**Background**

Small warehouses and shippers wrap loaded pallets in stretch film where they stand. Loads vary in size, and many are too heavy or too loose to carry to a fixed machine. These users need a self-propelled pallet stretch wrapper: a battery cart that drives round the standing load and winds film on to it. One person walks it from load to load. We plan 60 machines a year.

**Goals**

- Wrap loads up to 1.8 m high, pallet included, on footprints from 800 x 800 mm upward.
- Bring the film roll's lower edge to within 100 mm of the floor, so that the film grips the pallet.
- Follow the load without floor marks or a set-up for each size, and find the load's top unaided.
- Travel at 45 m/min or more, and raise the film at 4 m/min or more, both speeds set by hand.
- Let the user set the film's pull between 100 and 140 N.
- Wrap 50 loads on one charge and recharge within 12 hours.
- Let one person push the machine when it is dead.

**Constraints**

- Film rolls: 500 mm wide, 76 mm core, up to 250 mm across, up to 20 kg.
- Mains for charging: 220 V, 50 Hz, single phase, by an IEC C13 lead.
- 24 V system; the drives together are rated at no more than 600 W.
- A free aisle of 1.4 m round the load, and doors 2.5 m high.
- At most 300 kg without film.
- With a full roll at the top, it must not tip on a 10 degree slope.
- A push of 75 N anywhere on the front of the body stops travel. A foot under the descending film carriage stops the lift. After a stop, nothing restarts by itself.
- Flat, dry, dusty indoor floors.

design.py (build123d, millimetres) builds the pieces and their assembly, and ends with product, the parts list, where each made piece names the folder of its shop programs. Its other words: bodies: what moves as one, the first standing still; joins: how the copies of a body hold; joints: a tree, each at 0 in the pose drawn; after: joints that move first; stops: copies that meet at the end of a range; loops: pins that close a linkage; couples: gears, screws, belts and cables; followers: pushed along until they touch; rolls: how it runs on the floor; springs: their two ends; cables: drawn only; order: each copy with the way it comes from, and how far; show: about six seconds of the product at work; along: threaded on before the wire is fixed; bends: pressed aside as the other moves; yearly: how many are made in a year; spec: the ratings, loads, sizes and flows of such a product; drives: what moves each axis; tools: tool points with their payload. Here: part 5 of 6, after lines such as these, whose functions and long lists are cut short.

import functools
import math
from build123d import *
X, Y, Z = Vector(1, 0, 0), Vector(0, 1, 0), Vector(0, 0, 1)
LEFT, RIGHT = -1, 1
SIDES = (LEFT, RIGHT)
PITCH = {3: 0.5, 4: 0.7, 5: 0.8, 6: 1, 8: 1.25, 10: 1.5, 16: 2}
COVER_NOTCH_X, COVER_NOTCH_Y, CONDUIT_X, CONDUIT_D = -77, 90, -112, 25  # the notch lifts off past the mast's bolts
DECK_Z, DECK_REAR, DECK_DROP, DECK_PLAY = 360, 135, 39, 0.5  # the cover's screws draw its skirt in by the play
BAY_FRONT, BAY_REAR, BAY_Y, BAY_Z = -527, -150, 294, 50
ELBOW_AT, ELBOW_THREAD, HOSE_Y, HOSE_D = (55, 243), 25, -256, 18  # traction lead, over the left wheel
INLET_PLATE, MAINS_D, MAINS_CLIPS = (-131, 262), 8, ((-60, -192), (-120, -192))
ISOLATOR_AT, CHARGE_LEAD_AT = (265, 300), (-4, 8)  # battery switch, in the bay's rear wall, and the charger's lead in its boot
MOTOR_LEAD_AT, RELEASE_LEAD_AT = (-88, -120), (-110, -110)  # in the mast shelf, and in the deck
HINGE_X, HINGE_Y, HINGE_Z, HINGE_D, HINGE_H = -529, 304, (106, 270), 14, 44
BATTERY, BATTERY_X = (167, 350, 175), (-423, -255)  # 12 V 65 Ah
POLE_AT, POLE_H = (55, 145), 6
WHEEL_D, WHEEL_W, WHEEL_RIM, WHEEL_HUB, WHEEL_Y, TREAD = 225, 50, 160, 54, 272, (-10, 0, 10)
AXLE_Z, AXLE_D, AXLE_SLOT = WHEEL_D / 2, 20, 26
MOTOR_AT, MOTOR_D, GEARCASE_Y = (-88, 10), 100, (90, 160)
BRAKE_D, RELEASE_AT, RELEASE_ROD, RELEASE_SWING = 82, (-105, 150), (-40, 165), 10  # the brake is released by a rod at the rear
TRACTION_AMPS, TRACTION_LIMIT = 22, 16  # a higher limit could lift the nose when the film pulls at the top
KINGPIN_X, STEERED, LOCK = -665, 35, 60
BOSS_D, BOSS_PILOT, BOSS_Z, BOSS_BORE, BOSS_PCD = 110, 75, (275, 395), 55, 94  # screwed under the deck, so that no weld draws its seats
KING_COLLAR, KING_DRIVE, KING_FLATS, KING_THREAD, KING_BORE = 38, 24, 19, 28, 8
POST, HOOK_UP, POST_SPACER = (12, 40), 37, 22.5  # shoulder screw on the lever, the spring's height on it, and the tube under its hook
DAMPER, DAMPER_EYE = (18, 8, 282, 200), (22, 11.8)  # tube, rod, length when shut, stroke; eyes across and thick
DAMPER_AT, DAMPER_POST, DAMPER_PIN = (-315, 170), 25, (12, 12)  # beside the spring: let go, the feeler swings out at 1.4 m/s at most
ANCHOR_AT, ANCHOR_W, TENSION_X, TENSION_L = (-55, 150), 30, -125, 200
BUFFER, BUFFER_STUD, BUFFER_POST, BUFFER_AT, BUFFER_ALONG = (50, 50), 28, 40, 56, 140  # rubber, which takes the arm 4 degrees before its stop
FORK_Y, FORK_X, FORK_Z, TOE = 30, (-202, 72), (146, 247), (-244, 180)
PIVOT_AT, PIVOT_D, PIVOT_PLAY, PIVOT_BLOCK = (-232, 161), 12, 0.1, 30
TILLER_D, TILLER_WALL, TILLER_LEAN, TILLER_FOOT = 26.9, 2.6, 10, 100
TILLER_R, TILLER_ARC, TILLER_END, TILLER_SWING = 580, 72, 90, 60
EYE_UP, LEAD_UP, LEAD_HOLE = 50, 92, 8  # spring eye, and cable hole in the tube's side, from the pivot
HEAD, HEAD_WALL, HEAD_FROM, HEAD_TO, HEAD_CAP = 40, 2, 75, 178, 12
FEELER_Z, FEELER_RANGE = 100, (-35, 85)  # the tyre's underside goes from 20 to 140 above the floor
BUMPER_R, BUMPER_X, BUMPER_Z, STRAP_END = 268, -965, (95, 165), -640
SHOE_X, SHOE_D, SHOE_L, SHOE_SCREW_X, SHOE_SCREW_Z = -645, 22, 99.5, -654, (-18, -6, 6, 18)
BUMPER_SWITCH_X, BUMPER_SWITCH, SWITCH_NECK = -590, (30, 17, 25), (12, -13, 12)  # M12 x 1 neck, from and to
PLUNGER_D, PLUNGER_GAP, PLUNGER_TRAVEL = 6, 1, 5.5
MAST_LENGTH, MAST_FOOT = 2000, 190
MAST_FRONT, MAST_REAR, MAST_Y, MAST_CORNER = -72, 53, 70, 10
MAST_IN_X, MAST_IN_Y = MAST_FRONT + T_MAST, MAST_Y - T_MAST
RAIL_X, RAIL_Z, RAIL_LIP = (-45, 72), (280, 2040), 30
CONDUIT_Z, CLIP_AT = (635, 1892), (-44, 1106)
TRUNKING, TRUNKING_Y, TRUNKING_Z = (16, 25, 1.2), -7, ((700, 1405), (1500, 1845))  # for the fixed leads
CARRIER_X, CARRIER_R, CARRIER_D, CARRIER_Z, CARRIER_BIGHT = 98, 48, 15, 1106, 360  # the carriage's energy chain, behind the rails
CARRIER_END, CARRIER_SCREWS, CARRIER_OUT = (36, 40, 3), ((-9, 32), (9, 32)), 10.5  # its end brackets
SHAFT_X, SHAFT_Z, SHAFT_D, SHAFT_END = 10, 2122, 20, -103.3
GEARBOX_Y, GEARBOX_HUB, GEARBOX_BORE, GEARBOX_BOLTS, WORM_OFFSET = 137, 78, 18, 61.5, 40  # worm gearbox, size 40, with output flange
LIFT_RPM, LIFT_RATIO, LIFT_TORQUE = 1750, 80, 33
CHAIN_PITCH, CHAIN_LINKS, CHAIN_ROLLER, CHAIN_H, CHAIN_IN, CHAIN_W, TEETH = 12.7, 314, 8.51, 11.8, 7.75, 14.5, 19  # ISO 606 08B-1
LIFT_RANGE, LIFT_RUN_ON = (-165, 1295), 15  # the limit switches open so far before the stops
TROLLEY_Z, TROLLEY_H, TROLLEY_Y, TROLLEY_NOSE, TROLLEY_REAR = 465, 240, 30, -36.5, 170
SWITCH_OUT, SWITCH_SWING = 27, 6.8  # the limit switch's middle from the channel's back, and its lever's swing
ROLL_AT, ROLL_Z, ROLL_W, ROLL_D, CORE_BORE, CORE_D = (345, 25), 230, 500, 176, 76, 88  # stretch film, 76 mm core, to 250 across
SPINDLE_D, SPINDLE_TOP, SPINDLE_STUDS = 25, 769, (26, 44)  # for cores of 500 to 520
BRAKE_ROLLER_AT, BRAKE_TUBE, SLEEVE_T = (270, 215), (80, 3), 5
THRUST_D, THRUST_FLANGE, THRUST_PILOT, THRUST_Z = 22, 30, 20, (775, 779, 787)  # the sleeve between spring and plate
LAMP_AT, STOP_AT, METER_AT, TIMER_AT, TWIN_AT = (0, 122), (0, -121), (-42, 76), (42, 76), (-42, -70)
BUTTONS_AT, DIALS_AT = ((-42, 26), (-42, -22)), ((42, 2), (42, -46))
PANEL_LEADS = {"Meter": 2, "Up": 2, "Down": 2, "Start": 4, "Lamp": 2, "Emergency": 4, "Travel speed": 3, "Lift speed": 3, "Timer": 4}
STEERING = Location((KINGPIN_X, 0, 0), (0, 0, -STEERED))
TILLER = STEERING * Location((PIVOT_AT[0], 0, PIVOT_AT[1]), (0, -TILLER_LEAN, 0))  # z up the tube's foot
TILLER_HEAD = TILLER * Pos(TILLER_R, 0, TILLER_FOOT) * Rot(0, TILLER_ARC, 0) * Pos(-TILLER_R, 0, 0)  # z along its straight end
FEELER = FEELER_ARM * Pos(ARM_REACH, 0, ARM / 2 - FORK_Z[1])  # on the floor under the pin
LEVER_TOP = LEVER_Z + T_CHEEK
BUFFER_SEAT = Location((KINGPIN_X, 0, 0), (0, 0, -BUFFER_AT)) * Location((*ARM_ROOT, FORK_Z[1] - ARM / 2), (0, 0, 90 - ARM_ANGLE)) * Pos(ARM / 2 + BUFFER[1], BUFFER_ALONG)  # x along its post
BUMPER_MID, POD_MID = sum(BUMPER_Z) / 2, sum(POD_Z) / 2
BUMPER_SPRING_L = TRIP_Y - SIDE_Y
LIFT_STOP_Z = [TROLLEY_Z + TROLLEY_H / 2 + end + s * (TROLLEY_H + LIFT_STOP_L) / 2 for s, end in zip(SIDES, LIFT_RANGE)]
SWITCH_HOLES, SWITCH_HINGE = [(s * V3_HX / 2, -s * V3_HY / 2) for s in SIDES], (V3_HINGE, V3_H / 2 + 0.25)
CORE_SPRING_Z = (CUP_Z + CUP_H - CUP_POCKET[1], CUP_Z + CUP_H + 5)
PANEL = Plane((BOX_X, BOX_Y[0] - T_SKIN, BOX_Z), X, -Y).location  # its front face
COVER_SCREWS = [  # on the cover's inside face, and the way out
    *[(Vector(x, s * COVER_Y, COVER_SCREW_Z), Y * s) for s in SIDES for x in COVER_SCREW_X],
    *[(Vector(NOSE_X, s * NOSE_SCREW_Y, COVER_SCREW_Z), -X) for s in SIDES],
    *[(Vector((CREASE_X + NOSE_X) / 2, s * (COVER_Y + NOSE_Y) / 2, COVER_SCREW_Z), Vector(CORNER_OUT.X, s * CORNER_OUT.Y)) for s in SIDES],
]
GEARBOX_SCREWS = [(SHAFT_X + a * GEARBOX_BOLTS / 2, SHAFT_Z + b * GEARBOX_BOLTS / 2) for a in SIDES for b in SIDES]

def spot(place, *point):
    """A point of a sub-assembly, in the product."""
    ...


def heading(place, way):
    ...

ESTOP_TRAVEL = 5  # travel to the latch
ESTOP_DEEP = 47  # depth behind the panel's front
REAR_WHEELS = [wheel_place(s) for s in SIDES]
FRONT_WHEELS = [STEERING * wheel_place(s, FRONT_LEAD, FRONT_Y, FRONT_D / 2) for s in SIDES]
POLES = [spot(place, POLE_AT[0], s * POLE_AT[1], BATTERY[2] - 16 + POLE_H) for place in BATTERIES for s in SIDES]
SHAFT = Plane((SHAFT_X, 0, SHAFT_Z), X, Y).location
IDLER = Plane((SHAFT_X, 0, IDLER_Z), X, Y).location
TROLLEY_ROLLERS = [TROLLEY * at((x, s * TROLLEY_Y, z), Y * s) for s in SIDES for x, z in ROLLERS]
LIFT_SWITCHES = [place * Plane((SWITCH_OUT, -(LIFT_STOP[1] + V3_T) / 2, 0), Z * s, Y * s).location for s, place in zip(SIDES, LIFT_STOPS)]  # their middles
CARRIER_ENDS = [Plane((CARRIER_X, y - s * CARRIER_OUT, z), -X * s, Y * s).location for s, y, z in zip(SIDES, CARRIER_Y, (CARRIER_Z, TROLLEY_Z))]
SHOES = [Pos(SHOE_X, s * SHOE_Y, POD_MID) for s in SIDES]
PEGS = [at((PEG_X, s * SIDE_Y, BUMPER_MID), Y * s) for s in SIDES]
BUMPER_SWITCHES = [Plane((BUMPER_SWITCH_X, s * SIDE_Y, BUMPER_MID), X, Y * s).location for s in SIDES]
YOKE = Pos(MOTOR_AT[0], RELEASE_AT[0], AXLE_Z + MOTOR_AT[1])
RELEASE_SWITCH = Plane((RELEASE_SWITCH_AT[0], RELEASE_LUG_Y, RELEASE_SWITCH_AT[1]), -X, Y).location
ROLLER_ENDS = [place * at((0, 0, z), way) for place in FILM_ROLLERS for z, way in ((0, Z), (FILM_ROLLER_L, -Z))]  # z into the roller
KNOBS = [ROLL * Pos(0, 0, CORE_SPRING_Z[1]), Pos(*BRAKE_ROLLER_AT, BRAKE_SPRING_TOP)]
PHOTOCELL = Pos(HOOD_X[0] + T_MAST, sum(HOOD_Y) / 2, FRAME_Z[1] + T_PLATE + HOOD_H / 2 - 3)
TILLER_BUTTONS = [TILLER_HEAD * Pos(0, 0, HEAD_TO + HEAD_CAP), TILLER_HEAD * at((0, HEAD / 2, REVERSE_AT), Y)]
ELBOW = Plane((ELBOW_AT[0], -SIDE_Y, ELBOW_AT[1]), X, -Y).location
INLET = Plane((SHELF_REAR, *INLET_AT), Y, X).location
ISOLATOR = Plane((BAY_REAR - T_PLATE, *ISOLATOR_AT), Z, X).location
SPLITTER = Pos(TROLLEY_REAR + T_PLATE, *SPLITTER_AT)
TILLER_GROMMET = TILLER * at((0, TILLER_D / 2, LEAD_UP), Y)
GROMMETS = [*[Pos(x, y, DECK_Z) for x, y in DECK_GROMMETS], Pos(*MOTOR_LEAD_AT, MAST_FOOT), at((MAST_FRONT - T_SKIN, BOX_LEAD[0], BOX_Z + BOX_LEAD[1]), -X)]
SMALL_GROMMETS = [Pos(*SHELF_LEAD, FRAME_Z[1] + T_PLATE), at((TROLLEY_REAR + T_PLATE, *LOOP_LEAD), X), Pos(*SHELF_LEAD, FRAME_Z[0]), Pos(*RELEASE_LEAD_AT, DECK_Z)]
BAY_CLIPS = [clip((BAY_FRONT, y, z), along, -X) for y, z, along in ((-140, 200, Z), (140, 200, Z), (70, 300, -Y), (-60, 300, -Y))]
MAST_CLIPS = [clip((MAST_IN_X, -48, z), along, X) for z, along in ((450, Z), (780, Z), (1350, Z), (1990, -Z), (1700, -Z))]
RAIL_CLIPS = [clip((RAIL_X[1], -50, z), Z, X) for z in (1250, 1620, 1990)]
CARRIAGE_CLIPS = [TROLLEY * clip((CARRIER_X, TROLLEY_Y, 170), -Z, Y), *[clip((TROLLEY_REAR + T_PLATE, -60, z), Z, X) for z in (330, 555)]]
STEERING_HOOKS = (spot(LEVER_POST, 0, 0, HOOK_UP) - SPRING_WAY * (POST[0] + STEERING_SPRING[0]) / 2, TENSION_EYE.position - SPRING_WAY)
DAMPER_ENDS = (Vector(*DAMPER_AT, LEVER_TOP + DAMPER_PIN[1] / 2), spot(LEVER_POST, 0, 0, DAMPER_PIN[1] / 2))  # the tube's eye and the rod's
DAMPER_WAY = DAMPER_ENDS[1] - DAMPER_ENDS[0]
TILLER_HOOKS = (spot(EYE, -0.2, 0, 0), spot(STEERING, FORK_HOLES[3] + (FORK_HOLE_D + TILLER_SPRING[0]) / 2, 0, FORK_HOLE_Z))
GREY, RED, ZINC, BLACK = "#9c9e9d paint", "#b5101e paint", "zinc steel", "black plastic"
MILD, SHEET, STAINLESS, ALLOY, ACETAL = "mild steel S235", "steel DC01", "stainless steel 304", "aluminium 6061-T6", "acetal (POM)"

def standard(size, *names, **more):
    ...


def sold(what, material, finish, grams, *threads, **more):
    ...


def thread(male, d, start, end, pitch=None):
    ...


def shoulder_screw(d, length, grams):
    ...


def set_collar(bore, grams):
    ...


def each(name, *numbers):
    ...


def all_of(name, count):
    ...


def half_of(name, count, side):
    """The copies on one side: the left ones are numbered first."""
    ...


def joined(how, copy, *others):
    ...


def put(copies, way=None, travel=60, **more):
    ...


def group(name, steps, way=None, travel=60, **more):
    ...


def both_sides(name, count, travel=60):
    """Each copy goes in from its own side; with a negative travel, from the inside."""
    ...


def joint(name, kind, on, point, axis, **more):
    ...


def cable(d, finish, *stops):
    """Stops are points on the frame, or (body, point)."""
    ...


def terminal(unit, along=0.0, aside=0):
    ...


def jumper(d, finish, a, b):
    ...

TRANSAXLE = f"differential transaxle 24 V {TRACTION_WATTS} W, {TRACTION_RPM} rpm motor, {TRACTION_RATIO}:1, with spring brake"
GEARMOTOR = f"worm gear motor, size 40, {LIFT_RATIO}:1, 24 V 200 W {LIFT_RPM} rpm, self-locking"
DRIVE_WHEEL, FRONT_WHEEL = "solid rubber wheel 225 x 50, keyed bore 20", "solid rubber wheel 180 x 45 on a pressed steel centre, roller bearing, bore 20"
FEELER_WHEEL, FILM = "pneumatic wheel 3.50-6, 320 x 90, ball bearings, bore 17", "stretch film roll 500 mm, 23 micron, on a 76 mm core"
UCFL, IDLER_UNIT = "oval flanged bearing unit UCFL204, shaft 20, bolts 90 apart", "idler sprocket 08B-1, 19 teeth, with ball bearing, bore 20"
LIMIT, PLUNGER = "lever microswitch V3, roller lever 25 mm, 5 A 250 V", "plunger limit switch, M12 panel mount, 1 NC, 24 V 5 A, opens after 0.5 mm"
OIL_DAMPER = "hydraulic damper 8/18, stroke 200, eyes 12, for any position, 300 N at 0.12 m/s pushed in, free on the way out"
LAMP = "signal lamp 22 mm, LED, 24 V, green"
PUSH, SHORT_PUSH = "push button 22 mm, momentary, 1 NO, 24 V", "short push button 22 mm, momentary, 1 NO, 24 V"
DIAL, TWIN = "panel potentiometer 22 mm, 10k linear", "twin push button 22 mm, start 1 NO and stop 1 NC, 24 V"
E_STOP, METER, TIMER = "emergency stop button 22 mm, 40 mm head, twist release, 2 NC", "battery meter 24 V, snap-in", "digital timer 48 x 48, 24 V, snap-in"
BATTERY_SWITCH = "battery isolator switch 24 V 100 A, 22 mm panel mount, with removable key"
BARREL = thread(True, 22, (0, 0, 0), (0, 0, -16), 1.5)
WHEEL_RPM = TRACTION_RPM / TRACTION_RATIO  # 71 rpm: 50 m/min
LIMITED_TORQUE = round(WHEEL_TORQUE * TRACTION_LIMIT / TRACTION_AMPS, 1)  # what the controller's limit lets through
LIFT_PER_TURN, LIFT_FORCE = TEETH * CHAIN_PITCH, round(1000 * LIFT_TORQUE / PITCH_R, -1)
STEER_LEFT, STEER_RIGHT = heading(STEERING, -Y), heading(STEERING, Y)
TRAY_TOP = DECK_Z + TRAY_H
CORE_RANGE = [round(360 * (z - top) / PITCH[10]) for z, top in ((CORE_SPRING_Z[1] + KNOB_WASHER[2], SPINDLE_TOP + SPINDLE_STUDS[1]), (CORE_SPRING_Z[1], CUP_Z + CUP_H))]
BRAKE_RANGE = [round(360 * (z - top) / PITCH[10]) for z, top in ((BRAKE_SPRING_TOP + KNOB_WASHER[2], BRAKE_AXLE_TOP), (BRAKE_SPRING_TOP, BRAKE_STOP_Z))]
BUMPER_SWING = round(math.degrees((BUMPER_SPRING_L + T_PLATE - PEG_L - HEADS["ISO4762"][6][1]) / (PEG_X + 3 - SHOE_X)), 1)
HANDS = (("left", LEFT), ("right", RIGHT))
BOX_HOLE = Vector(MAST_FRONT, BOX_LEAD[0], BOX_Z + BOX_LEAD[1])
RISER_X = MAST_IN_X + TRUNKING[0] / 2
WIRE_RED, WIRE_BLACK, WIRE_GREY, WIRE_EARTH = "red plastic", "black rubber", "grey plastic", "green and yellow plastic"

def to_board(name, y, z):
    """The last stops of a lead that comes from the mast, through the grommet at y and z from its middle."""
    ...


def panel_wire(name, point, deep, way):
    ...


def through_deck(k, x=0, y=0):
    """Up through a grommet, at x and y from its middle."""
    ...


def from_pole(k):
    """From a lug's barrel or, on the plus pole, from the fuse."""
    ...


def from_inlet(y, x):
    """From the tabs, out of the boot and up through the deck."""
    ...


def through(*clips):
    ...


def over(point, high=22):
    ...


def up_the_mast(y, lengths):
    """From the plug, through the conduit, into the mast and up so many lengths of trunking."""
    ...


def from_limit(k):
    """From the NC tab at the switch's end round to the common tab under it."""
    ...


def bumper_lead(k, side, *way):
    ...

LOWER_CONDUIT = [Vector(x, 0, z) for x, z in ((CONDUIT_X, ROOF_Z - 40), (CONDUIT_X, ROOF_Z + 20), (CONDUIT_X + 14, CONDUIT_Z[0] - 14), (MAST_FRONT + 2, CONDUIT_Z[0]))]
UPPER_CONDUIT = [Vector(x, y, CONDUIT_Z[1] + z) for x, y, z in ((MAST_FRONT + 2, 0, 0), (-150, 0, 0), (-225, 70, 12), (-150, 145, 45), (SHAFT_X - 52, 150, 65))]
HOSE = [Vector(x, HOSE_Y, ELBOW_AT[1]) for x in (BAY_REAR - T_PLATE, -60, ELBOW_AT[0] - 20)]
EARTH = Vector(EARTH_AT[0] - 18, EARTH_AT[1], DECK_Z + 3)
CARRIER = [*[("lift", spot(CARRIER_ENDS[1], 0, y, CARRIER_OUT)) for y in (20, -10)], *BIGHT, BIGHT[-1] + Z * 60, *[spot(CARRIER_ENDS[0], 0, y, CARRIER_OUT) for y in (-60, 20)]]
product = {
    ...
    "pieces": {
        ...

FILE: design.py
        **standard("ISO4017 M8x16", "Gearbox bolt"), **standard("ISO4017 M8x50", "Arm bolt"), **standard("ISO4017 M8x80", "Take-up screw"),
        **standard("ISO4017 M10x25", "Mast bolt"), **standard("ISO4017 M10x30", "Bearing bolt", "Axle bolt"), **standard(f"ROD M8x{RELEASE_ROD[1]}", "Release rod"),
        **standard("ISO4026 M6x8", "Idler collar screw"), **standard("ISO4026 M8x8", "Cone collar screw"), **standard("ISO4026 M8x12", "Height screw"), **standard("ISO4026 M6x16", "Sprocket screw"),
        **standard("ISO7040 M6", "Eye nut"), **standard("ISO7040 M8", "Arm nut", "Door knob nut"),
        **standard("ISO7040 M10", "Tie nut", "Pivot nut", "Bearing nut", "Tension nut"), **standard("ISO7040 M16", "Axle nut", "Kingpin nut"),
        **standard("ISO4032 M6", "Peg nut", "Stud nut"), **standard("ISO4032 M8", "Roller nut", "Take-up nut"), **standard("ISO4032 M10", "Tension lock nut"), **standard("ISO4035 M12x1", "Switch nut"),
        **standard("ISO7089 M10", "Mast washer"),
        **{name: sold("thick washer DIN 7349 M16", "steel", ZINC, 48) for name in ("Axle washer", "Kingpin washer")},
        **standard("CLINCH M6", "Cover nut", "Strap nut", "Rail nut", "Cheek nut", "Box nut"), **standard("CLINCH M5", "Strip nut", "Cap nut"),
        **standard("CLINCH M4", "Clinch nut", "Unit nut"), **standard("STANDOFF M3x8", "Stand-off"), **standard("STUD M6x16", "Mast stud", finish=GREY),
        **standard("BEARING 6201", "Roller bearing outer", "Roller bearing inner"), **standard("BEARING 6002", "Floating bearing outer", "Floating bearing inner"),
        **{name: sold("thick washer DIN 6340 M8", "steel", ZINC, 11) for name in ("Hub washer", "Pin washer", "Shaft washer")},
        "Knob washer": sold("large washer ISO 7093 M10", "steel", ZINC, 12),
        **{name: sold("hexagon weld nut DIN 929 M10", MILD, "steel", 10, thread(False, 10, (0, 0, 0), (0, 0, 8))) for name in ("Weld nut", "Stop nut", "Shelf nut")},
        "Shoe bush": sold("flanged plain bush 10 x 12 x 10, flange 18, plastic", "filled pa6 with solid lubricant", "dark grey plastic", 0.71),
        "Spring post": shoulder_screw(*POST, 58), "Damper pin": shoulder_screw(*DAMPER_PIN, 33), "Roller pin": shoulder_screw(10, 16, 24), "Tiller pivot": shoulder_screw(PIVOT_D, 2 * FORK_Y, 76),
        "Eye bolt": sold("eye bolt DIN 444 M6 x 45", "steel", ZINC, 15, thread(True, 6, (-20, 0, 0), (-45, 0, 0))),
        "Tension bolt": sold(f"eye bolt DIN 444 LB M10 x {TENSION_L}", "steel", ZINC, 125, thread(True, 10, (-15, 0, 0), (-TENSION_L, 0, 0))),
        "Spring pin": sold("slotted spring pin ISO 8752 6 x 60", "spring steel", ZINC, 8), "Brake pin": sold("slotted spring pin ISO 8752 6 x 16", "spring steel", ZINC, 2),
        "Steering buffer": sold("rubber buffer 50 x 50, M10 stud", "rubber", "black rubber", 150, thread(True, 10, (0, 0, 0), (0, 0, -BUFFER_STUD))),
        "Steering damper": sold(OIL_DAMPER, "steel", "black paint", 200), "Damper rod": sold(OIL_DAMPER, "steel", "chrome", 115),
        "Wheel key": sold("parallel key DIN 6885 A 6 x 6 x 40", "steel C45", "steel", 11),
        "Sprocket key": sold("parallel key DIN 6885 A 6 x 6 x 25", "steel C45", "steel", 7),
        "Gearbox key": sold("parallel key DIN 6885 A 6 x 6 x 36", "steel C45", "steel", 10),
        "Idler collar": set_collar(SHAFT_D, 52), "Cone collar": set_collar(SPINDLE_D, 92),
        "Kingpin bearing outer": sold("ball bearing 6206-2RS, 30 x 62 x 16", "bearing steel 100Cr6", "steel", 140),
        "Kingpin bearing inner": sold("ball bearing 6206-2RS, 30 x 62 x 16", "bearing steel 100Cr6", "steel", 60),
        **{f"{hand} hinge {half}": sold(f"weld-on lift-off hinge 14 x 44, {hand.lower()} hand", MILD, "bright steel", 50) for hand in ("Left", "Right") for half in ("pin", "socket")},
        "Door knob": sold("mushroom knob 30, M8 x 12 stud", "pa6", BLACK, 22, thread(True, 8, (0, 0, 0), (0, 0, -12))),
        "Door catch": sold("magnetic catch 46 x 14, 4 kg", "ABS", BLACK, 14),
        **{name: sold("star knob 50, M10 through, DIN 6336", "pa6, glass-filled", BLACK, 45, thread(False, 10, (0, 0, 0), (0, 0, 32))) for name in ("Core knob", "Brake knob")},
        "Release knob": sold("ball knob 25 mm, M8, black", "bakelite", BLACK, 10, thread(False, 8, (0, 0, 0), (0, 0, 14.5))),
        "Grommet": sold("rubber grommet 32 x 24 x 5", "rubber", "black rubber", 6),
        "Conduit grommet": sold("rubber grommet 32 x 25 x 3", "rubber", "black rubber", 4),
        "Hose grommet": sold("rubber grommet 25 x 18 x 5", "rubber", "black rubber", 4),
        "Lead bush": sold("push-in cable bush 8 x 5", "rubber", "black rubber", 0.3),
        "Tiller grommet": sold("rubber grommet 8 x 5 x 3", "rubber", "black rubber", 0.3),
        "Inlet boot": sold("insulating boot for a fused IEC inlet", "rubber", "black rubber", 11),
        "Inlet cap": sold("dust cap for an IEC C14 inlet", "rubber", "black rubber", 5),
        "Pole boot": sold("insulating boot for an M6 battery terminal", "rubber", "black rubber", 5),
        "Battery switch boot": sold("insulating boot for a battery switch", "rubber", "black rubber", 20),
        "Strap pad": sold("self-adhesive EPDM foam tape 40 x 6", "foam", "black rubber", 10),
        "Elbow gland": sold("elbow gland M25", "pa6", "light grey plastic", 25, thread(True, ELBOW_THREAD, (0, 0, 0), (0, 0, -12), 1.5)),
        "Gland nut": sold("gland lock nut M25 x 1.5", "pa6", WIRE_GREY, 2, thread(False, ELBOW_THREAD, (0, 0, 0), (0, 0, 5), 1.5)),
        **{name: sold("fixing ring M22 x 1.5", "pa6", BLACK, 2, thread(False, 22, (0, 0, 0), (0, 0, 5), 1.5)) for name in ("Panel nut", "Drive button nut", "Battery switch nut")},
        "Earth lug": sold("ring terminal M5 for 2.5 mm2, crimped", "copper", "tin", 1.5),
        "Earth lock washer": sold("toothed lock washer DIN 6798 A M5", "spring steel", ZINC, 0.25),
        "Hub lock washer": sold("spring lock washer DIN 127 M8", "spring steel", ZINC, 1.6),
        "Pole lug": sold("ring terminal M6 for 10 mm2, crimped", "copper", "tin", 5),
        "Small grommet": sold("rubber grommet 10 x 6 x 5", "rubber", "black rubber", 0.6),

        "Cable saddle": sold("cable saddle for 4 mm cable", "pa6", BLACK, 2), "Cable clip": sold("self-adhesive cable clip, 5 mm", "pa6", BLACK, 1),
        "Mains clip": sold("screwed cable clamp for 8 mm cable", "pa6", BLACK, 0.75),
        **{name: sold(f"self-adhesive trunking 25 x 16, {z1 - z0} long", "pvc", WIRE_GREY, round(0.13 * (z1 - z0))) for name, (z0, z1) in zip(("Lower trunking", "Upper trunking"), TRUNKING_Z)},
        "Carrier end": sold("end bracket for an energy chain 15 x 16, R48", "pa6, glass-filled", BLACK, 10),
        "Transaxle case": sold(TRANSAXLE, "aluminium", "aluminium", 8500), "Traction motor": sold(TRANSAXLE, "steel", "black paint", 6500),
        "Brake yoke": sold(TRANSAXLE, "steel", ZINC, 70, thread(False, 8, *[(RELEASE_ROD[0] - MOTOR_AT[0] + x, 0, RELEASE_AT[1] - AXLE_Z - MOTOR_AT[1]) for x in (12, -2)])),
        "Half shaft": sold(TRANSAXLE, "steel C45", "steel", 290, thread(False, 8, (0, 0, WHEEL_HUB / 2 - 1), (0, 0, WHEEL_HUB / 2 - 19))),
        "Drive wheel": sold(DRIVE_WHEEL, "steel", ZINC, 1500), "Drive tyre": sold(DRIVE_WHEEL, "rubber", "black rubber", 1300),
        "Front wheel": sold(FRONT_WHEEL, "steel", ZINC, 800), "Front tyre": sold(FRONT_WHEEL, "rubber", "black rubber", 750),
        "Feeler rim": sold(FEELER_WHEEL, "steel", "#1668c4 paint", 1100), "Feeler tyre": sold(FEELER_WHEEL, "rubber", "#3a3835 rubber", 1400),
        "Feeler bearings": sold(FEELER_WHEEL, "bearing steel", "steel", 140), "Valve cap": sold(FEELER_WHEEL, "pp", BLACK, 0.6),
        "Worm gearbox": sold(GEARMOTOR, "aluminium", "#1c5a9e paint", 2300,
                             *[thread(False, 8, (x - SHAFT_X, z - SHAFT_Z, MAST_Y), (x - SHAFT_X, z - SHAFT_Z, MAST_Y + 10)) for x, z in GEARBOX_SCREWS]),
        "Lift motor": sold(GEARMOTOR, "steel", "#9aa8b0 paint", 3400), "Gearbox sleeve": sold(GEARMOTOR, "steel", "steel", 260),
        "Flange bearing": sold(UCFL, "cast iron", "#5d6f78 paint", 300), "Flange bearing insert": sold(UCFL, "bearing steel 100Cr6 with rubber seals", "bright steel", 88),
        "Flange bearing ring": sold(UCFL, "bearing steel 100Cr6", "bright steel", 72),
        "Drive sprocket": sold("sprocket 08B-1, 19 teeth, bore 20, keyway 6", "steel C45", "steel", 600, thread(False, 6, (30, 0, 14), (12.8, 0, 14))),
        "Idler sprocket": sold(IDLER_UNIT, "steel C45", "steel", 300), "Idler bearing": sold(IDLER_UNIT, "bearing steel 100Cr6", "steel", 36),
        "Chain": sold(f"roller chain 08B-1, simplex, {CHAIN_LINKS} pitches", "steel", "blackened steel", 2790),
        "Film roll": sold(FILM, "LDPE", "#eeeae4 plastic", 8400, prop=True), "Film core": sold(FILM, "card", "#c08a4c paint", 600, prop=True),
        "Battery": sold("sealed lead-acid battery 12 V 65 Ah", "ABS", "dark grey plastic", 21000,
                        *[thread(False, 6, (POLE_AT[0], s * POLE_AT[1], BATTERY[2] - 10), (POLE_AT[0], s * POLE_AT[1], BATTERY[2] - 24)) for s in SIDES]),
        "Charger": sold("battery charger 220 V 50 Hz to 24 V 8 A, with drive inhibit", "aluminium", "aluminium", 1400),
        "Traction controller": sold(f"reversing DC speed controller 24 V 60 A, limit set to {TRACTION_LIMIT} A, 1 s ramp, with brake output", "aluminium", "black anodised", 600),
        "Lift controller": sold("reversing DC speed controller 24 V 20 A", "aluminium", "black anodised", 300),
        "Contactor": sold("DC contactor 80 A, coil 24 V", "pa6", BLACK, 350),
        "Main fuse": sold("battery terminal fuse 50 A in its holder, M6", "pa6", BLACK, 40),
        "Fuse block": sold("blade fuse block, 4 ways: 20 A, 10 A, 3 A, 3 A", "pa6", BLACK, 70),
        "Terminal strip": sold("terminal block, 8 double-deck ways, 60 A", "pa6", WIRE_GREY, 190),
        "Mast socket": sold("industrial connector, 18 poles, 16 A, keyed socket in a surface housing with latch", "aluminium", "grey paint", 260),
        "Mast plug": sold("industrial connector, 18 poles, 16 A, keyed plug in a side-entry hood", "aluminium", "grey paint", 190),
        "Mains inlet": sold("IEC appliance inlet C14, 250 V 10 A, screwed, with 3.15 A fuse", "pa6", BLACK, 18),
        "Battery switch": sold(BATTERY_SWITCH, "pa6", BLACK, 120, thread(True, 22, (0, 0, 0), (0, 0, 14), 1.5)), "Battery switch key": sold(BATTERY_SWITCH, "pa6", "red plastic", 10),
        "Safety edge": sold("self-adhesive safety edge 20 x 30, 1 NC, 24 V 1 A, mitred to order", "rubber", "black rubber", 450),
        "Lead splitter": sold("M8 sensor splitter, two into one", "pa6", BLACK, 15),
        "Limit switch": sold(LIMIT, "pbt", BLACK, 6.1), "Switch lever": sold(LIMIT, "stainless steel 304", "stainless steel", 0.84),
        **{name: sold(PLUNGER, "pbt", BLACK, 40, thread(True, SWITCH_NECK[0], *[(0, 0, z) for z in SWITCH_NECK[1:]], 1)) for name in ("Bumper switch", "Release switch")},
        "Switch plunger": sold(PLUNGER, "stainless steel", "steel", 4),
        "Photocell": sold("diffuse photocell, 1 m, NPN, 24 V", "pbt", BLACK, 20),
        "Lamp body": sold(LAMP, "pa6", "green plastic", 12, BARREL), "Lamp lens": sold(LAMP, "pc", "#8ff0b8 plastic", 4),
        "Lift button body": sold(PUSH, "pa6", BLACK, 25, BARREL), "Lift button": sold(PUSH, "pc", "white plastic", 3),
        "Drive button body": sold(SHORT_PUSH, "pa6", BLACK, 15, BARREL), "Drive button": sold(SHORT_PUSH, "pc", "#6fdcae plastic", 2),
        "Speed dial body": sold(DIAL, "pa6", "dark grey plastic", 25, BARREL), "Speed knob": sold(DIAL, "pa6", BLACK, 6),
        "Twin button body": sold(TWIN, "pa6", BLACK, 35, BARREL), "Start key": sold(TWIN, "pc", "#12a45c plastic", 2), "Stop key": sold(TWIN, "pc", "red plastic", 2),
        "Emergency stop body": sold(E_STOP, "pa6", "yellow plastic", 14, thread(True, 22, (0, 0, -13), (0, 0, -0.5), 1.5)), "Emergency stop head": sold(E_STOP, "pa6", "red plastic", 14),
        "Emergency stop nut": sold(E_STOP, "pa6", WIRE_GREY, 4, thread(False, 22, (0, 0, -8), (0, 0, -2), 1.5)), "Emergency stop contacts": sold(E_STOP, "pa6", WIRE_GREY, 28),
        "Battery meter": sold(METER, "ABS", BLACK, 30), "Meter display": sold(METER, "pc", "#e8a35a plastic", 1),
        "Timer": sold(TIMER, "ABS", "dark grey plastic", 110), "Timer display": sold(TIMER, "pc", "#40260e plastic", 1),
    },
    "bodies": {
        "frame": ["Deck-1"],
        **{f"{hand} drive wheel": [f"{name}-{k}" for name in ("Half shaft", "Wheel key", "Drive wheel", "Drive tyre", "Hub washer", "Hub lock washer", "Hub screw")] for k, hand in ((1, "left"), (2, "right"))},
        "steering": ["Kingpin-1", *all_of("Kingpin bearing inner", 2), "Fork top-1", "Left fork cheek-1", "Right fork cheek-1", "Tail bar-1", "Steering lug-1", "Front axle-1",
                     "Fork spacer-1", "Tie bolt-1", "Tie nut-1", *all_of("Axle washer", 2), *all_of("Axle nut", 2), "Lever spacer-1", "Spring lever-1", "Kingpin washer-1",
                     "Kingpin nut-1", "Spring post-1", "Post spacer-1", "Tiller pivot-1", "Pivot nut-1", "Stop nut-1", "Tiller stop-1", "Spring pin-1", "Tiller spring-1",
                     *all_of("Lead bush", 2), "Feeler arm-1", *all_of("Arm bush", 2), *all_of("Arm bolt", 2), *all_of("Arm nut", 2), "Kingpin spacer-1", "Feeler sleeve-1", "Height screw-1"],
        "damper": ["Steering damper-1"],
        "damper rod": ["Damper rod-1"],
        "left front wheel": ["Front wheel-1", "Front tyre-1"],
        "right front wheel": ["Front wheel-2", "Front tyre-2"],
        "tiller": ["Pivot block-1", "Tiller sector-1", "Tiller foot-1", "Tiller tube-1", *all_of("Tiller grip", 2), "Tiller head-1", "Head plate-1", "Head cap-1", *all_of("Head screw", 2),
                   *all_of("Drive button body", 2), *all_of("Drive button", 2), *all_of("Drive button nut", 2), "Eye bolt-1", "Eye nut-1", "Tiller grommet-1"],
        "feeler height": ["Feeler pin-1", "Pin washer-1", "Pin screw-1", "Feeler bearings-1"],
        "feeler wheel": ["Feeler rim-1", "Feeler tyre-1", "Valve cap-1"],
        **{f"{hand} shoe": [f"Bumper shoe-{k}", f"Bumper lever-{k}", f"Rest screw-{k}", *half_of("Shoe bush", 4, s), *half_of("Shoe screw", 8, s)] for k, (hand, s) in enumerate(HANDS, 1)},
        "brake release": ["Brake yoke-1", "Release rod-1", "Release knob-1"],
        "lift": ["Left trolley cheek-1", "Right trolley cheek-1", "Trolley face-1", "Chain comb-1", "Chain keeper-1", *all_of("Roller pin", 8), *all_of("Roller nut", 8),
                 "Carriage frame-1", "Carriage post-1", "Photocell hood-1", *all_of("Carriage screw", 4), "Photocell-1", *all_of("Photocell screw", 2), *all_of("Small grommet", 3),
                 "Safety edge-1", "Lead splitter-1", "Splitter screw-1", "Carrier end-2", *each("Carrier screw", 3, 4), *each("Cable clip", 13, 14, 15),
                 "Roll spindle-1", "Spindle foot-1", *all_of("Foot screw", 3), "Brake lining-1", "Keyed lining-1", "Brake cup-1", "Core spring-1", "Cone collar-1", "Cone collar screw-1",
                 *all_of("Roller bearing inner", 2), *all_of("Floating bearing inner", 2), *all_of("Roller spacer", 2), "Brake axle-1", "Roller axle-1", *all_of("Roller screw", 2),
                 "Brake plate-1", "Brake pin-1", "Brake sleeve-1", "Brake spring-1"],
        "lift shaft": ["Lift shaft-1", "Gearbox sleeve-1", "Sprocket key-1", "Gearbox key-1", *all_of("Shaft washer", 2), *all_of("Shaft screw", 2),
                       "Drive sprocket-1", "Sprocket screw-1", "Flange bearing ring-1"],
        "idler": ["Idler sprocket-1"],
        **{f"trolley roller {k}": [f"Trolley roller-{k}"] for k in range(1, 9)},
        "film roll": ["Film core-1", "Film roll-1", "Roll hub-1", "Roll cone-1"],
        "brake roller": ["Brake roller tube-1", "Roller sleeve-1", "Brake disc-1", "Disc lining-1", "Brake roller plug-1", "Roller bearing outer-1", "Floating bearing outer-1"],
        "guide roller": ["Guide roller tube-1", *all_of("Guide roller plug", 2), "Roller bearing outer-2", "Floating bearing outer-2"],
        "core brake": ["Core knob-1", "Knob washer-1"],
        "roller brake": ["Brake knob-1", "Knob washer-2"],
        **{f"{hand} door": [f"Battery door-{k}", *all_of(f"{hand.title()} hinge socket", 2), f"Door knob-{k}", f"Door knob nut-{k}"] for k, (hand, _) in enumerate(HANDS, 1)},
        **{f"limit switch {k}": [f"Switch lever-{k}"] for k in (1, 2)},
        **{f"bumper switch {k}": [f"Switch plunger-{k}"] for k in (1, 2)},
        "release switch": ["Switch plunger-3"],
        "inlet cap": ["Inlet cap-1"],
        "emergency stop": ["Emergency stop head-1"],
        "battery switch": ["Battery switch key-1"],
        "travel speed": ["Speed knob-1"],
        "lift speed": ["Speed knob-2"],
    },
    # Welds are MIG fillets; the cover and the control box are TIG welded and ground.
    # Every screw and plain nut on a wheel, shaft, roller, rod, stop, the bumper or the trolley goes in with medium thread locker.
    "joins": [
        *joined("weld", "Deck-1", "Battery bay-1", "Left front plate-1", "Right front plate-1", "Left rear plate-1", "Right rear plate-1",
                *all_of("Mast cheek", 2), "Inlet plate-1", "Spring anchor-1", "Damper post-1"),
        *joined("weld", "Battery bay-1", "Left front plate-1", "Right front plate-1", "Left rear plate-1", "Right rear plate-1", "Mast shelf-1",
                *all_of("Battery stop", 2), "Buffer post-1", *all_of("Left hinge pin", 2), *all_of("Right hinge pin", 2)),
        *joined("weld", "Mast shelf-1", "Left rear plate-1", "Right rear plate-1", *all_of("Mast cheek", 2), *all_of("Shelf nut", 4), "Release lug-1"), ["Left rear plate-1", "Inlet plate-1", "weld"],
        *joined("weld", "Battery door-1", *all_of("Left hinge socket", 2)), *joined("weld", "Battery door-2", *all_of("Right hinge socket", 2)),
        *joined("weld", "Cover shell-1", "Cover nose-1", "Cover left corner-1", "Cover right corner-1", *all_of("Cover end", 2)),
        *joined("weld", "Cover nose-1", "Cover left corner-1", "Cover right corner-1"),
        ["Right fork cheek-1", "Stop nut-1", "weld"], *[[f"Bumper shoe-{k}", f"Bumper lever-{k}", "weld"] for k in (1, 2)],
        *joined("weld", "Fork top-1", "Kingpin-1", "Steering lug-1", "Left fork cheek-1", "Right fork cheek-1"),
        *joined("weld", "Front axle-1", "Left fork cheek-1", "Right fork cheek-1"), *joined("weld", "Left fork cheek-1", "Tail bar-1"),
        *joined("weld", "Pivot block-1", "Tiller sector-1", "Tiller foot-1"), *joined("weld", "Tiller tube-1", "Tiller foot-1", "Head plate-1", *all_of("Tiller grip", 2)),
        *joined("weld", "Tiller head-1", "Head plate-1", *all_of("Tiller grip", 2)),
        *joined("weld", "Feeler arm-1", "Feeler sleeve-1", *all_of("Arm bush", 2)),
        ["Mast-1", "Mast foot-1", "weld"], ["Guard foot-1", "Chain guard-1", "weld"],
        *joined("weld", "Left rail-1", "Carrier lug-1", *each("Weld nut", 1, 2)), *joined("weld", "Right rail-1", *each("Weld nut", 3, 4)),
        *joined("weld", "Trolley face-1", "Left trolley cheek-1", "Right trolley cheek-1", "Chain comb-1"),
        *joined("weld", "Carriage frame-1", "Carriage post-1", "Photocell hood-1"),
        *joined("weld", "Box body-1", *all_of("Box end", 2)),
        *joined("press", "Box body-1", *all_of("Clinch nut", 6), *all_of("Stand-off", 8), *all_of("Box nut", 4)),
        *joined("press", "Deck-1", *all_of("Cover nut", 10)), *joined("press", "Battery bay-1", *all_of("Strap nut", 4)), *joined("press", "Power tray-1", *all_of("Unit nut", 14)),
        *joined("press", "Mast-1", *all_of("Cheek nut", 2), *all_of("Mast stud", 4)), *joined("press", "Mast cap-1", *all_of("Cap nut", 6)),
        *[pair for hand, s in (("Left", LEFT), ("Right", RIGHT)) for pair in joined("press", f"{hand} rail-1", *half_of("Rail nut", 20, s), *half_of("Strip nut", 12, s))],
        *joined("press", "Kingpin-1", *all_of("Lead bush", 2)), ["Mains inlet-1", "Inlet boot-1", "press"], ["Battery switch-1", "Battery switch boot-1", "press"],
        *[[f"Pole screw-{k}", f"Pole boot-{k}", "press"] for k in range(1, 5)], ["Mast socket-1", "Mast plug-1", "press"],
        *joined("press", "Spring pin-1", "Left fork cheek-1", "Right fork cheek-1"), *[pair for k, s in enumerate(SIDES, 1) for pair in joined("press", f"Bumper shoe-{k}", *half_of("Shoe bush", 4, s))],
        *joined("press", "Steering boss-1", *all_of("Kingpin bearing outer", 2)), ["Carriage frame-1", "Brake pin-1", "press"],
        *[[plug, f"Roller bearing outer-{k}", "press"] for k, plug in enumerate(("Brake roller plug-1", "Guide roller plug-1"), 1)],
        *[[plug, f"Floating bearing outer-{k}", "press"] for k, plug in enumerate(("Brake disc-1", "Guide roller plug-2"), 1)],
        *joined("glue", "Brake roller tube-1", "Roller sleeve-1", "Brake disc-1", "Brake roller plug-1"), *joined("glue", "Guide roller tube-1", *all_of("Guide roller plug", 2)),
        *joined("glue", "Bumper strap-1", *all_of("Bumper rubber", 2)),
        ["Spindle foot-1", "Brake lining-1", "glue"], ["Brake cup-1", "Keyed lining-1", "glue"], ["Brake disc-1", "Disc lining-1", "glue"],
        *[[f"Battery strap-{k}", f"Strap pad-{k}", "glue"] for k in (1, 2)],
        *joined("glue", "Battery bay-1", *all_of("Cable clip", 4)), *joined("glue", "Mast-1", "Lower trunking-1", "Upper trunking-1", *each("Cable clip", 5, 6, 7, 8, 9)),
        *joined("glue", "Left rail-1", *each("Cable clip", 10, 11, 12)), ["Right trolley cheek-1", "Cable clip-13", "glue"],
        *joined("glue", "Carriage frame-1", "Safety edge-1", *each("Cable clip", 14, 15)),
        *joined("snap", "Panel-1", "Battery meter-1", "Timer-1"),
    ],
    "joints": [
        *[joint(f"{hand} drive wheel", "hinge", "frame", place.position, -Y) for hand, place in zip(("left", "right"), REAR_WHEELS)],
        joint("steering", "hinge", "frame", (KINGPIN_X, 0, BOSS_Z[0]), Z, range=[STEERED - LOCK, STEERED + LOCK], holds_by="load"),
        joint("damper", "hinge", "frame", DAMPER_ENDS[0], Z),
        joint("damper rod", "slide", "damper", DAMPER_ENDS[1], DAMPER_WAY.normalized(), range=[DAMPER[2] + out - DAMPER_WAY.length for out in (0, DAMPER[3])]),
        *[joint(f"{hand} front wheel", "hinge", "steering", place.position, STEER_LEFT) for hand, place in zip(("left", "right"), FRONT_WHEELS)],
        joint("tiller", "hinge", "steering", TILLER.position, STEER_LEFT, range=[0, TILLER_SWING]),
        joint("feeler height", "slide", "steering", spot(FEELER, 0, 0, FEELER_Z), Z, range=list(FEELER_RANGE), holds_by=["Height screw-1", "Feeler pin-1"]),
        joint("feeler wheel", "hinge", "feeler height", spot(FEELER, 0, 0, FEELER_Z), Z),
        *[joint(f"{hand} shoe", "hinge", "frame", place.position, -Z * s, range=[0, BUMPER_SWING]) for (hand, s), place in zip(HANDS, SHOES)],
        joint("brake release", "hinge", "frame", YOKE.position, -Z, range=[0, RELEASE_SWING]),
        joint("lift", "slide", "frame", (SHAFT_X, 0, TROLLEY_Z + TROLLEY_H / 2), Z, range=list(LIFT_RANGE)),
        joint("lift shaft", "hinge", "frame", SHAFT.position, -Y),
        joint("idler", "hinge", "frame", IDLER.position, -Y),
        *[joint(f"trolley roller {k}", "hinge", "lift", place.position, Y) for k, place in enumerate(TROLLEY_ROLLERS, 1)],
        joint("film roll", "hinge", "lift", (*ROLL_AT, ROLL_Z), Z),
        joint("brake roller", "hinge", "lift", ROLLER_ENDS[0].position, Z),
        joint("guide roller", "hinge", "lift", ROLLER_ENDS[2].position, Z),
        joint("core brake", "screw", "lift", (*ROLL_AT, SPINDLE_TOP), -Z, pitch=PITCH[10], range=CORE_RANGE, comes_out=True),
        joint("roller brake", "screw", "lift", KNOBS[1].position, -Z, pitch=PITCH[10], range=BRAKE_RANGE, comes_out=True),
        *[joint(f"{hand} door", "hinge", "frame", (HINGE_X, s * HINGE_Y, HINGE_Z[0]), Z * s, range=[0, 90], lifts_off=True, holds_by="hand",
                **({"after": {"steering": STEERED}} if s == RIGHT else {}))  # the right one opens fully with the feeler swung ahead
          for hand, s in HANDS],
        joint("inlet cap", "slide", "frame", INLET.position, X, range=[0, 30], loose=True),
        joint("battery switch", "hinge", "frame", ISOLATOR.position, X, range=[0, 90], lifts_off=True),  # its bayonet lets the key out only when off
        *[joint(f"limit switch {k}", "hinge", "frame", spot(place, *SWITCH_HINGE, 0), heading(place, -Z), range=[0, SWITCH_SWING]) for k, place in enumerate(LIFT_SWITCHES, 1)],
        *[joint(f"bumper switch {k}", "slide", "frame", place.position, heading(place, -Z), range=[0, PLUNGER_TRAVEL]) for k, place in enumerate(BUMPER_SWITCHES, 1)],
        joint("release switch", "slide", "frame", RELEASE_SWITCH.position, -Y, range=[0, PLUNGER_TRAVEL]),
        joint("emergency stop", "slide", "frame", spot(PANEL, *STOP_AT, 0), Y, range=[0, ESTOP_TRAVEL]),
        *[joint(name, "hinge", "frame", spot(PANEL, *point, 0), Y, range=[-135, 135]) for name, point in zip(("travel speed", "lift speed"), DIALS_AT)],
    ],
    "stops": [
        {"joint": "steering", "at": STEERED - LOCK, "between": ["Steering lug-1", "Steering stop-1"]},
        {"joint": "steering", "at": STEERED + LOCK, "between": ["Steering lug-1", "Steering stop-2"]},
        *[{"joint": "tiller", "at": end, "between": ["Tiller sector-1", "Tiller stop-1"]} for end in (0, TILLER_SWING)],
        *[{"joint": "feeler height", "at": end, "between": ["Feeler pin-1", "Height screw-1"]} for end in FEELER_RANGE],
        {"joint": "core brake", "at": CORE_RANGE[1], "between": ["Knob washer-1", "Brake cup-1"]},
        {"joint": "roller brake", "at": BRAKE_RANGE[1], "between": ["Knob washer-2", "Brake axle-1"]},
        *[{"joint": f"{hand} shoe", "at": end, "between": [f"Rest screw-{k}", f"{stop}-{k}"]}
          for k, (hand, _) in enumerate(HANDS, 1) for end, stop in ((0, "Bumper pod"), (BUMPER_SWING, "Peg screw"))],
        *[{"joint": "lift", "at": end, "between": ["Right trolley cheek-1", f"Lift stop-{k}"]} for k, end in enumerate(LIFT_RANGE, 1)],
    ],
    "loops": [{"between": ["damper rod", "steering"], "at": list(DAMPER_ENDS[1]), "axis": [0, 0, 1]}],
    "couples": [
        {"follows": "lift shaft", "drive": "lift", "ratio": 360 / LIFT_PER_TURN, "between": ["Drive sprocket-1", "Chain comb-1"], "belt": "Chain-1"},
        {"follows": "idler", "drive": "lift shaft", "between": ["Idler sprocket-1", "Drive sprocket-1"], "belt": "Chain-1"},
    ],
    "followers": [
        *[{"joint": f"limit switch {k}", "between": [f"Switch lever-{k}", "Left trolley cheek-1"], "toward": -1} for k in (1, 2)],
        *[{"joint": f"bumper switch {k}", "between": [f"Switch plunger-{k}", f"Bumper lever-{k}"], "toward": -1} for k in (1, 2)],
        {"joint": "release switch", "between": ["Switch plunger-3", "Brake yoke-1"], "toward": -1},
    ],
    "bends": [["Steering buffer-1", "Feeler arm-1"], ["Steering buffer-1", "Fork top-1"]],
    "springs": [
        {"copy": "Steering spring-1", "from": ["steering", list(STEERING_HOOKS[0])], "to": ["frame", list(STEERING_HOOKS[1])]},
        {"copy": "Tiller spring-1", "from": ["tiller", list(TILLER_HOOKS[0])], "to": ["steering", list(TILLER_HOOKS[1])]},
        *[{"copy": f"Bumper spring-{k}", "from": ["frame", list(place.position)], "to": [f"{hand} shoe", list(spot(place, 0, 0, BUMPER_SPRING_L))]}
          for k, ((hand, _), place) in enumerate(zip(HANDS, PEGS), 1)],
        {"copy": "Bumper strap-1", **{end: [f"{hand} shoe", [SHOE_SCREW_X, s * BUMPER_R, BUMPER_MID]] for end, (hand, s) in zip(("from", "to"), HANDS)}},
        {"copy": "Core spring-1", "from": ["lift", [*ROLL_AT, CORE_SPRING_Z[0]]], "to": ["core brake", [*ROLL_AT, CORE_SPRING_Z[1]]]},
        {"copy": "Brake spring-1", "from": ["lift", [*BRAKE_ROLLER_AT, THRUST_Z[1]]], "to": ["roller brake", list(KNOBS[1].position)]},
    ],
    "drives": [
        *[{"joint": f"{hand} drive wheel", "by": ["Transaxle case-1", f"Half shaft-{k}"], "rated": LIMITED_TORQUE, "peak": LIMITED_TORQUE, "speed": round(6 * WHEEL_RPM), "brake": True,
           "with": f"{other} drive wheel"} for k, hand, other in ((1, "left", "right"), (2, "right", "left"))],  # one motor, through the differential
        {"joint": "lift", "by": ["Worm gearbox-1", "Gearbox sleeve-1"], "rated": LIFT_FORCE, "peak": 1.5 * LIFT_FORCE,
         "speed": round(LIFT_RPM / LIFT_RATIO * LIFT_PER_TURN / 60)},
    ],
    "tools": [{"on": "Roll spindle-1", "at": [*ROLL_AT, ROLL_Z + ROLL_W / 2], "payload_kg": 20}],
    "rolls": {"along": [-1, 0, 0], "wheels": [["left drive wheel", "Drive tyre-1"], ["right drive wheel", "Drive tyre-2"], ["left front wheel", "Front tyre-1"], ["right front wheel", "Front tyre-2"]]},
    # Rails: 24 V 65 Ah from two batteries in series, through the 50 A fuse on the plus pole and the battery switch, in 10 mm2; 220 V from the inlet (3.15 A fuse),
    #   in a sheathed and clipped lead, to the charger, which gives 24 V 8 A (10 A fuse); 24 V 3 A fused for the logic board, which makes its own 5 V.
    # The battery switch lies in the minus lead. The charger's minus goes to the switch's battery stud, so the pack charges with the machine off and the key out.
    # Traction motor (22 A, limited to 16 A) and its brake: 60 A controller, behind the contactor; four cores, 6 and 0.75 mm2, in the hose over the left wheel.
    # Lift motor (11 A): 20 A controller, behind the contactor and a 20 A fuse; two cores of 2.5 mm2 up the mast's trunking and through the upper conduit.
    # Stop circuit: the mushroom button, the red key, the charger's inhibit contact, the brake release's switch, both bumper switches and the safety edge, all NC, lie
    #   in series ahead of a relay that holds itself. Only a fresh press on the green key pulls it in again: the key empties a capacitor into the coil, and a key that
    #   is held or stuck starts nothing. The relay's contact feeds the contactor's coil through the mushroom's second contact, and its own second contact breaks the
    #   signals for ahead and down. The board reads the contactor's output back.
    # With the bumper or the edge pressed, the tiller's reverse button or the panel's up button feeds the coil for as long as it is held: the machine backs off.
    #   Both draw from behind the brake release's switch, so nothing drives while the brake is off or a stop key is down.
    # Each limit switch breaks its own direction's signal to the lift controller, and the board reads it. Either tiller button cuts the speed to a third.
    # Board inputs: start, up, down and the timer on the panel, by five cores in the energy chain, to a socket of their own;
    #   forward and reverse on the tiller, through the kingpin; three points of the stop circuit. The two dials set the controllers' speeds.
    # A 16-core lead joins the board to the terminal block; it and the lift motor's lead pass one plug, so that the mast comes off wired.
    "cables": [
        cable(7, WIRE_RED, *from_pole(1), (POLES[1] + POLES[2]) / 2 + Z * 65, *from_pole(2)[::-1]),
        cable(7, WIRE_RED, *from_pole(0), (-390, -20, 305), *through_deck(0, -5, -5), (-395, 25, TRAY_TOP + 75), *over(terminal("Contactor", -0.25), 25)),
        cable(7, WIRE_BLACK, *from_pole(3)[:2], spot(ISOLATOR, -45, 50, -85), spot(ISOLATOR, -13, 6, -85), *[spot(ISOLATOR, -11, 0, z) for z in (-66, -49)]),
        cable(7, WIRE_BLACK, *[spot(ISOLATOR, 11, 0, z) for z in (-49, -80)], (-290, 200, 315), (-370, 70, 312), *through_deck(0, 5, -5), (-450, 35, TRAY_TOP + 60),
              *over(terminal("Terminal strip", -0.42), 25)),
        cable(4, WIRE_BLACK, *over(terminal("Charger", -0.46, 14), 30)[::-1], (-410, -80, TRAY_TOP + 125), (-408, 30, TRAY_TOP + 100), *through_deck(0, 0, 6)[::-1],
              (-385, 95, 322), (-310, 215, 322), spot(ISOLATOR, -2, 12, -88), *[spot(ISOLATOR, *CHARGE_LEAD_AT, z) for z in (-68, -58)], spot(ISOLATOR, -11, 0, -49)),
        *[jumper(d, finish, terminal(*a), terminal(*b)) for d, finish, a, b in (
            (4, WIRE_RED, ("Contactor", -0.25), ("Fuse block", -0.4)),
            (6, WIRE_RED, ("Contactor", 0.25), ("Traction controller", 0.44, -28)), (6, WIRE_BLACK, ("Terminal strip", -0.42), ("Traction controller", 0.44, -14)),
            (4, WIRE_RED, ("Contactor", 0.25), ("Fuse block", 0.4, -10)), (4, WIRE_RED, ("Fuse block", 0.4, 10), ("Lift controller", 0.42, -18)),
            (4, WIRE_BLACK, ("Terminal strip", -0.3), ("Lift controller", 0.42, -6)),
            (4, WIRE_RED, ("Charger", -0.46, -14), ("Fuse block", -0.2)),
            (3, WIRE_RED, ("Fuse block", 0), ("Terminal strip", -0.18)), (2.5, WIRE_RED, ("Fuse block", 0.2), ("Terminal strip", 0.3, -10)),
            (4, WIRE_GREY, ("Charger", -0.46, 30), ("Terminal strip", 0.06, -10)),
            (2.5, WIRE_RED, ("Terminal strip", 0.42), ("Contactor", 0.25, 18)), (2.5, WIRE_BLACK, ("Terminal strip", 0.18), ("Contactor", -0.25, 18)),
            (5, WIRE_GREY, ("Terminal strip", -0.06), ("Traction controller", 0.44, 28)), (5, WIRE_GREY, ("Terminal strip", -0.06), ("Lift controller", 0.42, 18)),
            (7, WIRE_BLACK, ("Lift controller", 0.42, 6), ("Mast socket", -0.37, -10)))],
        cable(10, WIRE_GREY, *over(terminal("Terminal strip", 0.3), 45)[::-1], (-370, 0, TRAY_TOP + 115), *over(terminal("Mast socket", -0.37, 10), 45)),
        cable(MAINS_D, WIRE_BLACK, *from_inlet(3.5, -4), GROMMETS[2].position + Vector(-24, 0, 38), GROMMETS[2].position + Vector(-46, 0, 16),
              *[(x + k, y + 12, DECK_Z + MAINS_D / 2 + 1.25) for x, y in MAINS_CLIPS for k in (8, -8)], (-165, -190, TRAY_TOP + 15), (-190, -205, TRAY_TOP + 75),
              *over(terminal("Charger", 0.46), 20)),
        cable(3, WIRE_EARTH, *from_inlet(9.2, 5), EARTH + Vector(-28, -15, 28), EARTH + Vector(-10, 0, 1), EARTH),
        cable(10, WIRE_BLACK, *over(terminal("Traction controller", 0.44, 8), 45)[::-1], (-330, -30, TRAY_TOP + 100), (-260, 45, TRAY_TOP + 60), *through_deck(1)[::-1], (-250, -40, 295),
              (-240, HOSE_Y + 25, 255), HOSE[0] - X * 30, HOSE[0]),
        cable(HOSE_D, WIRE_BLACK, *HOSE),
        cable(10, WIRE_BLACK, spot(ELBOW, 0, 0, -12), spot(ELBOW, 0, 0, -45), (-30, -135, 255), (*MOTOR_LEAD_AT, MAST_FOOT + 30), (*MOTOR_LEAD_AT, AXLE_Z + MOTOR_AT[1] + BRAKE_D / 2)),
        cable(4, WIRE_GREY, *[spot(RELEASE_SWITCH, BUMPER_SWITCH[0] / 2 + x, 0, SWITCH_NECK[1] - 15) for x in (0, 18)],
              *[GROMMETS[4].position + Vector(p) for p in ((-12, -24, -26), (-4, -8, -10), (-4, -8, 12), (-20, 0, 70))], *[SMALL_GROMMETS[3].position + Z * z for z in (-25, 0, 20)],
              (-160, -125, TRAY_TOP + 85), (-400, -60, TRAY_TOP + 110), *over(terminal("Terminal strip", 0.06, -10), 40)),
        cable(CONDUIT_D, WIRE_BLACK, *LOWER_CONDUIT),
        cable(CONDUIT_D, WIRE_BLACK, *UPPER_CONDUIT),
        cable(7, WIRE_BLACK, *up_the_mast(5, 2), *UPPER_CONDUIT),
        cable(4, WIRE_GREY, *[spot(SHAFT, *p) for p in ((-45, 182, 165), (-62, 245, 170), (-45, 290, 168), (10, 285, 150), (WORM_OFFSET, 235, GEARBOX_Y))]),
        cable(10, WIRE_GREY, *up_the_mast(-4, 1), *to_board("Base", -3, -5)),
        cable(4, WIRE_GREY, *from_limit(0), (MAST_IN_X + 6, -40, LIFT_STOP_Z[0] + 45), *through(*MAST_CLIPS[:2]),
              *[(MAST_IN_X + 4.5, CLIP_AT[0] - 8.3, CLIP_AT[1] + z) for z in (-20, 20)], *through(MAST_CLIPS[2]), (RISER_X, -40, BOX_HOLE.Z - 20), *to_board("Lower limit", -8, 3)),
        cable(4, WIRE_GREY, *from_limit(1), (MAST_IN_X + 5, -26, LIFT_STOP_Z[1] - 45), (MAST_IN_X + 5, -26, CONDUIT_Z[1]), *[(RISER_X, TRUNKING_Y - 7, z + k) for z in TRUNKING_Z[1][::-1] for k in (15, -15)], *to_board("Upper limit", 5, 7)),
        cable(4, WIRE_BLACK, *[("lift", p) for p in (spot(PHOTOCELL, 12, 7, -4), *[SMALL_GROMMETS[0].position + Vector(x, 0, z) for x, z in ((3, 11), (0, 2), (0, -8))], spot(SPLITTER, 6, 0, 16))]),
        cable(4, WIRE_BLACK, *[("lift", p) for p in (
            *[SMALL_GROMMETS[2].position + Vector(p) for p in ((-10, 0, -22), (-2, 0, -17), (0, 0, -6), (0, 0, 12), (-15, -12, 60))], *through(*CARRIAGE_CLIPS[1:]),
            spot(SPLITTER, 6, -13, -60), spot(SPLITTER, 6, 0, -16))]),
        cable(CARRIER_D, BLACK, *CARRIER),

        cable(5, WIRE_BLACK, *[("lift", p) for p in (
            spot(SPLITTER, 6, 12, 0), spot(SPLITTER, 20, 36, 3), *[SMALL_GROMMETS[1].position + X * x for x in (10, -3, -20)], (CARRIER_X + 8, TROLLEY_Y + 3, TROLLEY_Z + TROLLEY_H + 12),
            *through(CARRIAGE_CLIPS[0]))], *CARRIER, spot(CARRIER_ENDS[0], 0, 50, CARRIER_OUT), *through(*RAIL_CLIPS),
            *[(x, -50, RAIL_Z[1] + z) for x, z in ((RAIL_X[1] + 5, -2), (RAIL_X[1] - 18, 16), (RAIL_X[0] + 4, 16), (MAST_IN_X + 6, -5))],
            *through(*MAST_CLIPS[3:]), (RISER_X, -42, BOX_HOLE.Z + 40), *to_board("Carriage", -3, 8)),
        bumper_lead(0, LEFT, (BAY_FRONT - 20, -130, 285)),
        bumper_lead(1, RIGHT, (BAY_FRONT - 5, 130, 275), *through(*BAY_CLIPS[2:]), (BAY_FRONT - 8, -86, 301), (BAY_FRONT - 45, -105, 308)),
        cable(4, WIRE_GREY, *[("tiller", p) for p in (spot(TILLER_BUTTONS[0], 0, 0, -24), spot(TILLER_HEAD, 0, -8, HEAD_TO - 22), spot(TILLER_BUTTONS[1], 0, 0, -24))]),
        cable(5, WIRE_BLACK, *[("tiller", p) for p in (
            spot(TILLER_BUTTONS[1], 0, 0, -24), spot(TILLER_HEAD, 0, -3, HEAD_FROM + 25),
            *[spot(TILLER * Pos(TILLER_R, 0, TILLER_FOOT) * Rot(0, TILLER_ARC * k / 12, 0), -TILLER_R, 0, 0) for k in range(12, 0, -1)],
            spot(TILLER, 0, -4, LEAD_UP + 20), *[spot(TILLER_GROMMET, 0, 0, z) for z in (-6, 5)], spot(TILLER, 18, 26, LEAD_UP - 8))],
            *[("steering", spot(STEERING, *p)) for p in ((-200, 15, 234), (-180, 14, 228), (-150, 17, 170), (-115, 17, 230), (-25, 8, 226), *[(0, 0, z) for z in (FORK_Z[1] - 3, FORK_Z[1] + 20, BOSS_Z[0] + 60, LEVER_TOP, LEVER_TOP + KING_THREAD + 3)])],
            (KINGPIN_X + 25, -15, LEVER_TOP + 70), (-520, -10, TRAY_TOP + 85), *over(terminal("Terminal strip", 0.42, 10))),
        *[panel_wire(name, point, deep, way)
          for name, point, deep in zip(PANEL_LEADS, (METER_AT, *BUTTONS_AT, TWIN_AT, LAMP_AT, STOP_AT, *DIALS_AT, TIMER_AT), (30, 40, 40, 40, 40, ESTOP_DEEP, 35, 35, 58))
          for way in range(PANEL_LEADS[name])],
    ],
    "order": [
        put("Battery bay-1"), put(all_of("Strap nut", 4), -Z, 15), put(all_of("Battery stop", 2), Z),
        put(["Left front plate-1", "Right front plate-1"], -X), put("Left rear plate-1", X), put("Mast shelf-1", X), put("Right rear plate-1", Y),
        put(all_of("Shelf nut", 4), Z), put("Release lug-1", -Z), put("Inlet plate-1", X), put("Buffer post-1", -X), put(all_of("Left hinge pin", 2), -Y), put(all_of("Right hinge pin", 2), Y),
        *group("deck", [put("Deck-1"), *[put(f"Cover nut-{k}", -out, 15) for k, (_, out) in enumerate(COVER_SCREWS, 1)]], Z, 100),
        put(all_of("Mast cheek", 2), Z, 200), put(["Spring anchor-1", "Damper post-1"], Z), put("Steering buffer-1", heading(BUFFER_SEAT, -X)), put(all_of("Cable clip", 4), -X, 20),
        put("Battery switch-1", -X, 45), put("Battery switch nut-1", X, 30), put("Battery switch key-1", X, 30), put("Battery switch boot-1", -X, 45), put("Hose grommet-1", X, 20),
        *both_sides("Door catch", 2), put(all_of("Catch screw", 4), -X, 30), put([*all_of("Grommet", 5), "Small grommet-4"], Z, 20),
        *group("release switch", [put(["Release switch-1", "Switch plunger-3"]), put("Switch nut-5", Y, 40)], -Y, 40), put("Switch nut-6", Y),
        put(["Transaxle case-1", "Traction motor-1", "Brake yoke-1", *all_of("Half shaft", 2)], -Z, 140), put(all_of("Axle bolt", 4), -Z, 140), put("Release rod-1", X, 170), put("Release knob-1", X),
        put("Elbow gland-1", -Y), put("Gland nut-1", path=[[0, 40, 0], [150, 0, 0]]), put("Mains inlet-1", X), put(all_of("Inlet screw", 2), X), put("Inlet boot-1", -X, 40), put("Inlet cap-1", X),
        put(all_of("Mains clip", 2), Z), put(all_of("Clip screw", 2), Z),
        put("Earth lock washer-1", Z), put("Earth lug-1", Z), put("Earth screw-1", Z),
        put(all_of("Wheel key", 2), X, 20),
        put(["Drive wheel-1", "Drive tyre-1"], -Y, 80), put(["Drive wheel-2", "Drive tyre-2"], Y, 80),
        *both_sides("Hub washer", 2), *both_sides("Hub lock washer", 2), *both_sides("Hub screw", 2),
        *group("boss", [
            put("Steering boss-1"), put(["Kingpin bearing outer-1", "Kingpin bearing inner-1"], -Z, 30), put("Kingpin spacer-1", Z, 120),
            put(["Kingpin bearing outer-2", "Kingpin bearing inner-2"], Z, 30), put(all_of("Steering stop", 2), -Z),
        ], -Z),
        put(all_of("Boss screw", 4), Z),
        *group("fork", [
            put("Fork top-1"), put(["Kingpin-1", "Steering lug-1"], Z), put(["Left fork cheek-1", "Right fork cheek-1"], -Z), put("Front axle-1", STEER_LEFT, 200), put("Tail bar-1", STEER_LEFT),
            put("Stop nut-1", STEER_RIGHT), put("Lead bush-1", -Z), put("Fork spacer-1", -Z), put("Tie bolt-1", STEER_LEFT, 90), put("Tie nut-1", STEER_RIGHT), put("Spring pin-1", STEER_LEFT, 70),
            *group("feeler", [
                put("Feeler arm-1"), put(all_of("Arm bush", 2), Z), put("Feeler sleeve-1", -Z), put("Feeler pin-1", -Z, 120), put("Height screw-1", heading(FEELER, X), 20),
                put(["Feeler bearings-1", "Feeler rim-1", "Feeler tyre-1", "Valve cap-1"], -Z, 100), put("Pin washer-1", -Z), put("Pin screw-1", -Z),
            ], -Z),
            put(all_of("Arm bolt", 2), Z), put(all_of("Arm nut", 2), -Z),
            put(["Front wheel-1", "Front tyre-1"], STEER_LEFT, 100), put(["Front wheel-2", "Front tyre-2"], STEER_RIGHT, 100),
            put("Axle washer-1", STEER_LEFT), put("Axle nut-1", STEER_LEFT), put("Axle washer-2", STEER_RIGHT), put("Axle nut-2", STEER_RIGHT),
        ], -Z, 180),
        put("Lever spacer-1", Z), put("Spring lever-1", Z), put("Kingpin washer-1", Z), put("Kingpin nut-1", Z), put("Lead bush-2", Z),
        put(["Steering damper-1", "Damper rod-1"], Z), put("Damper pin-1", Z), put("Post spacer-1", Z), put("Spring post-1", Z),
        *group("tensioner", [put("Tension bolt-1"), put("Tension lock nut-1", X, 150)], -X, 140), put("Tension nut-1", X, 110), put("Steering spring-1", heading(STEERING, Y), 60),
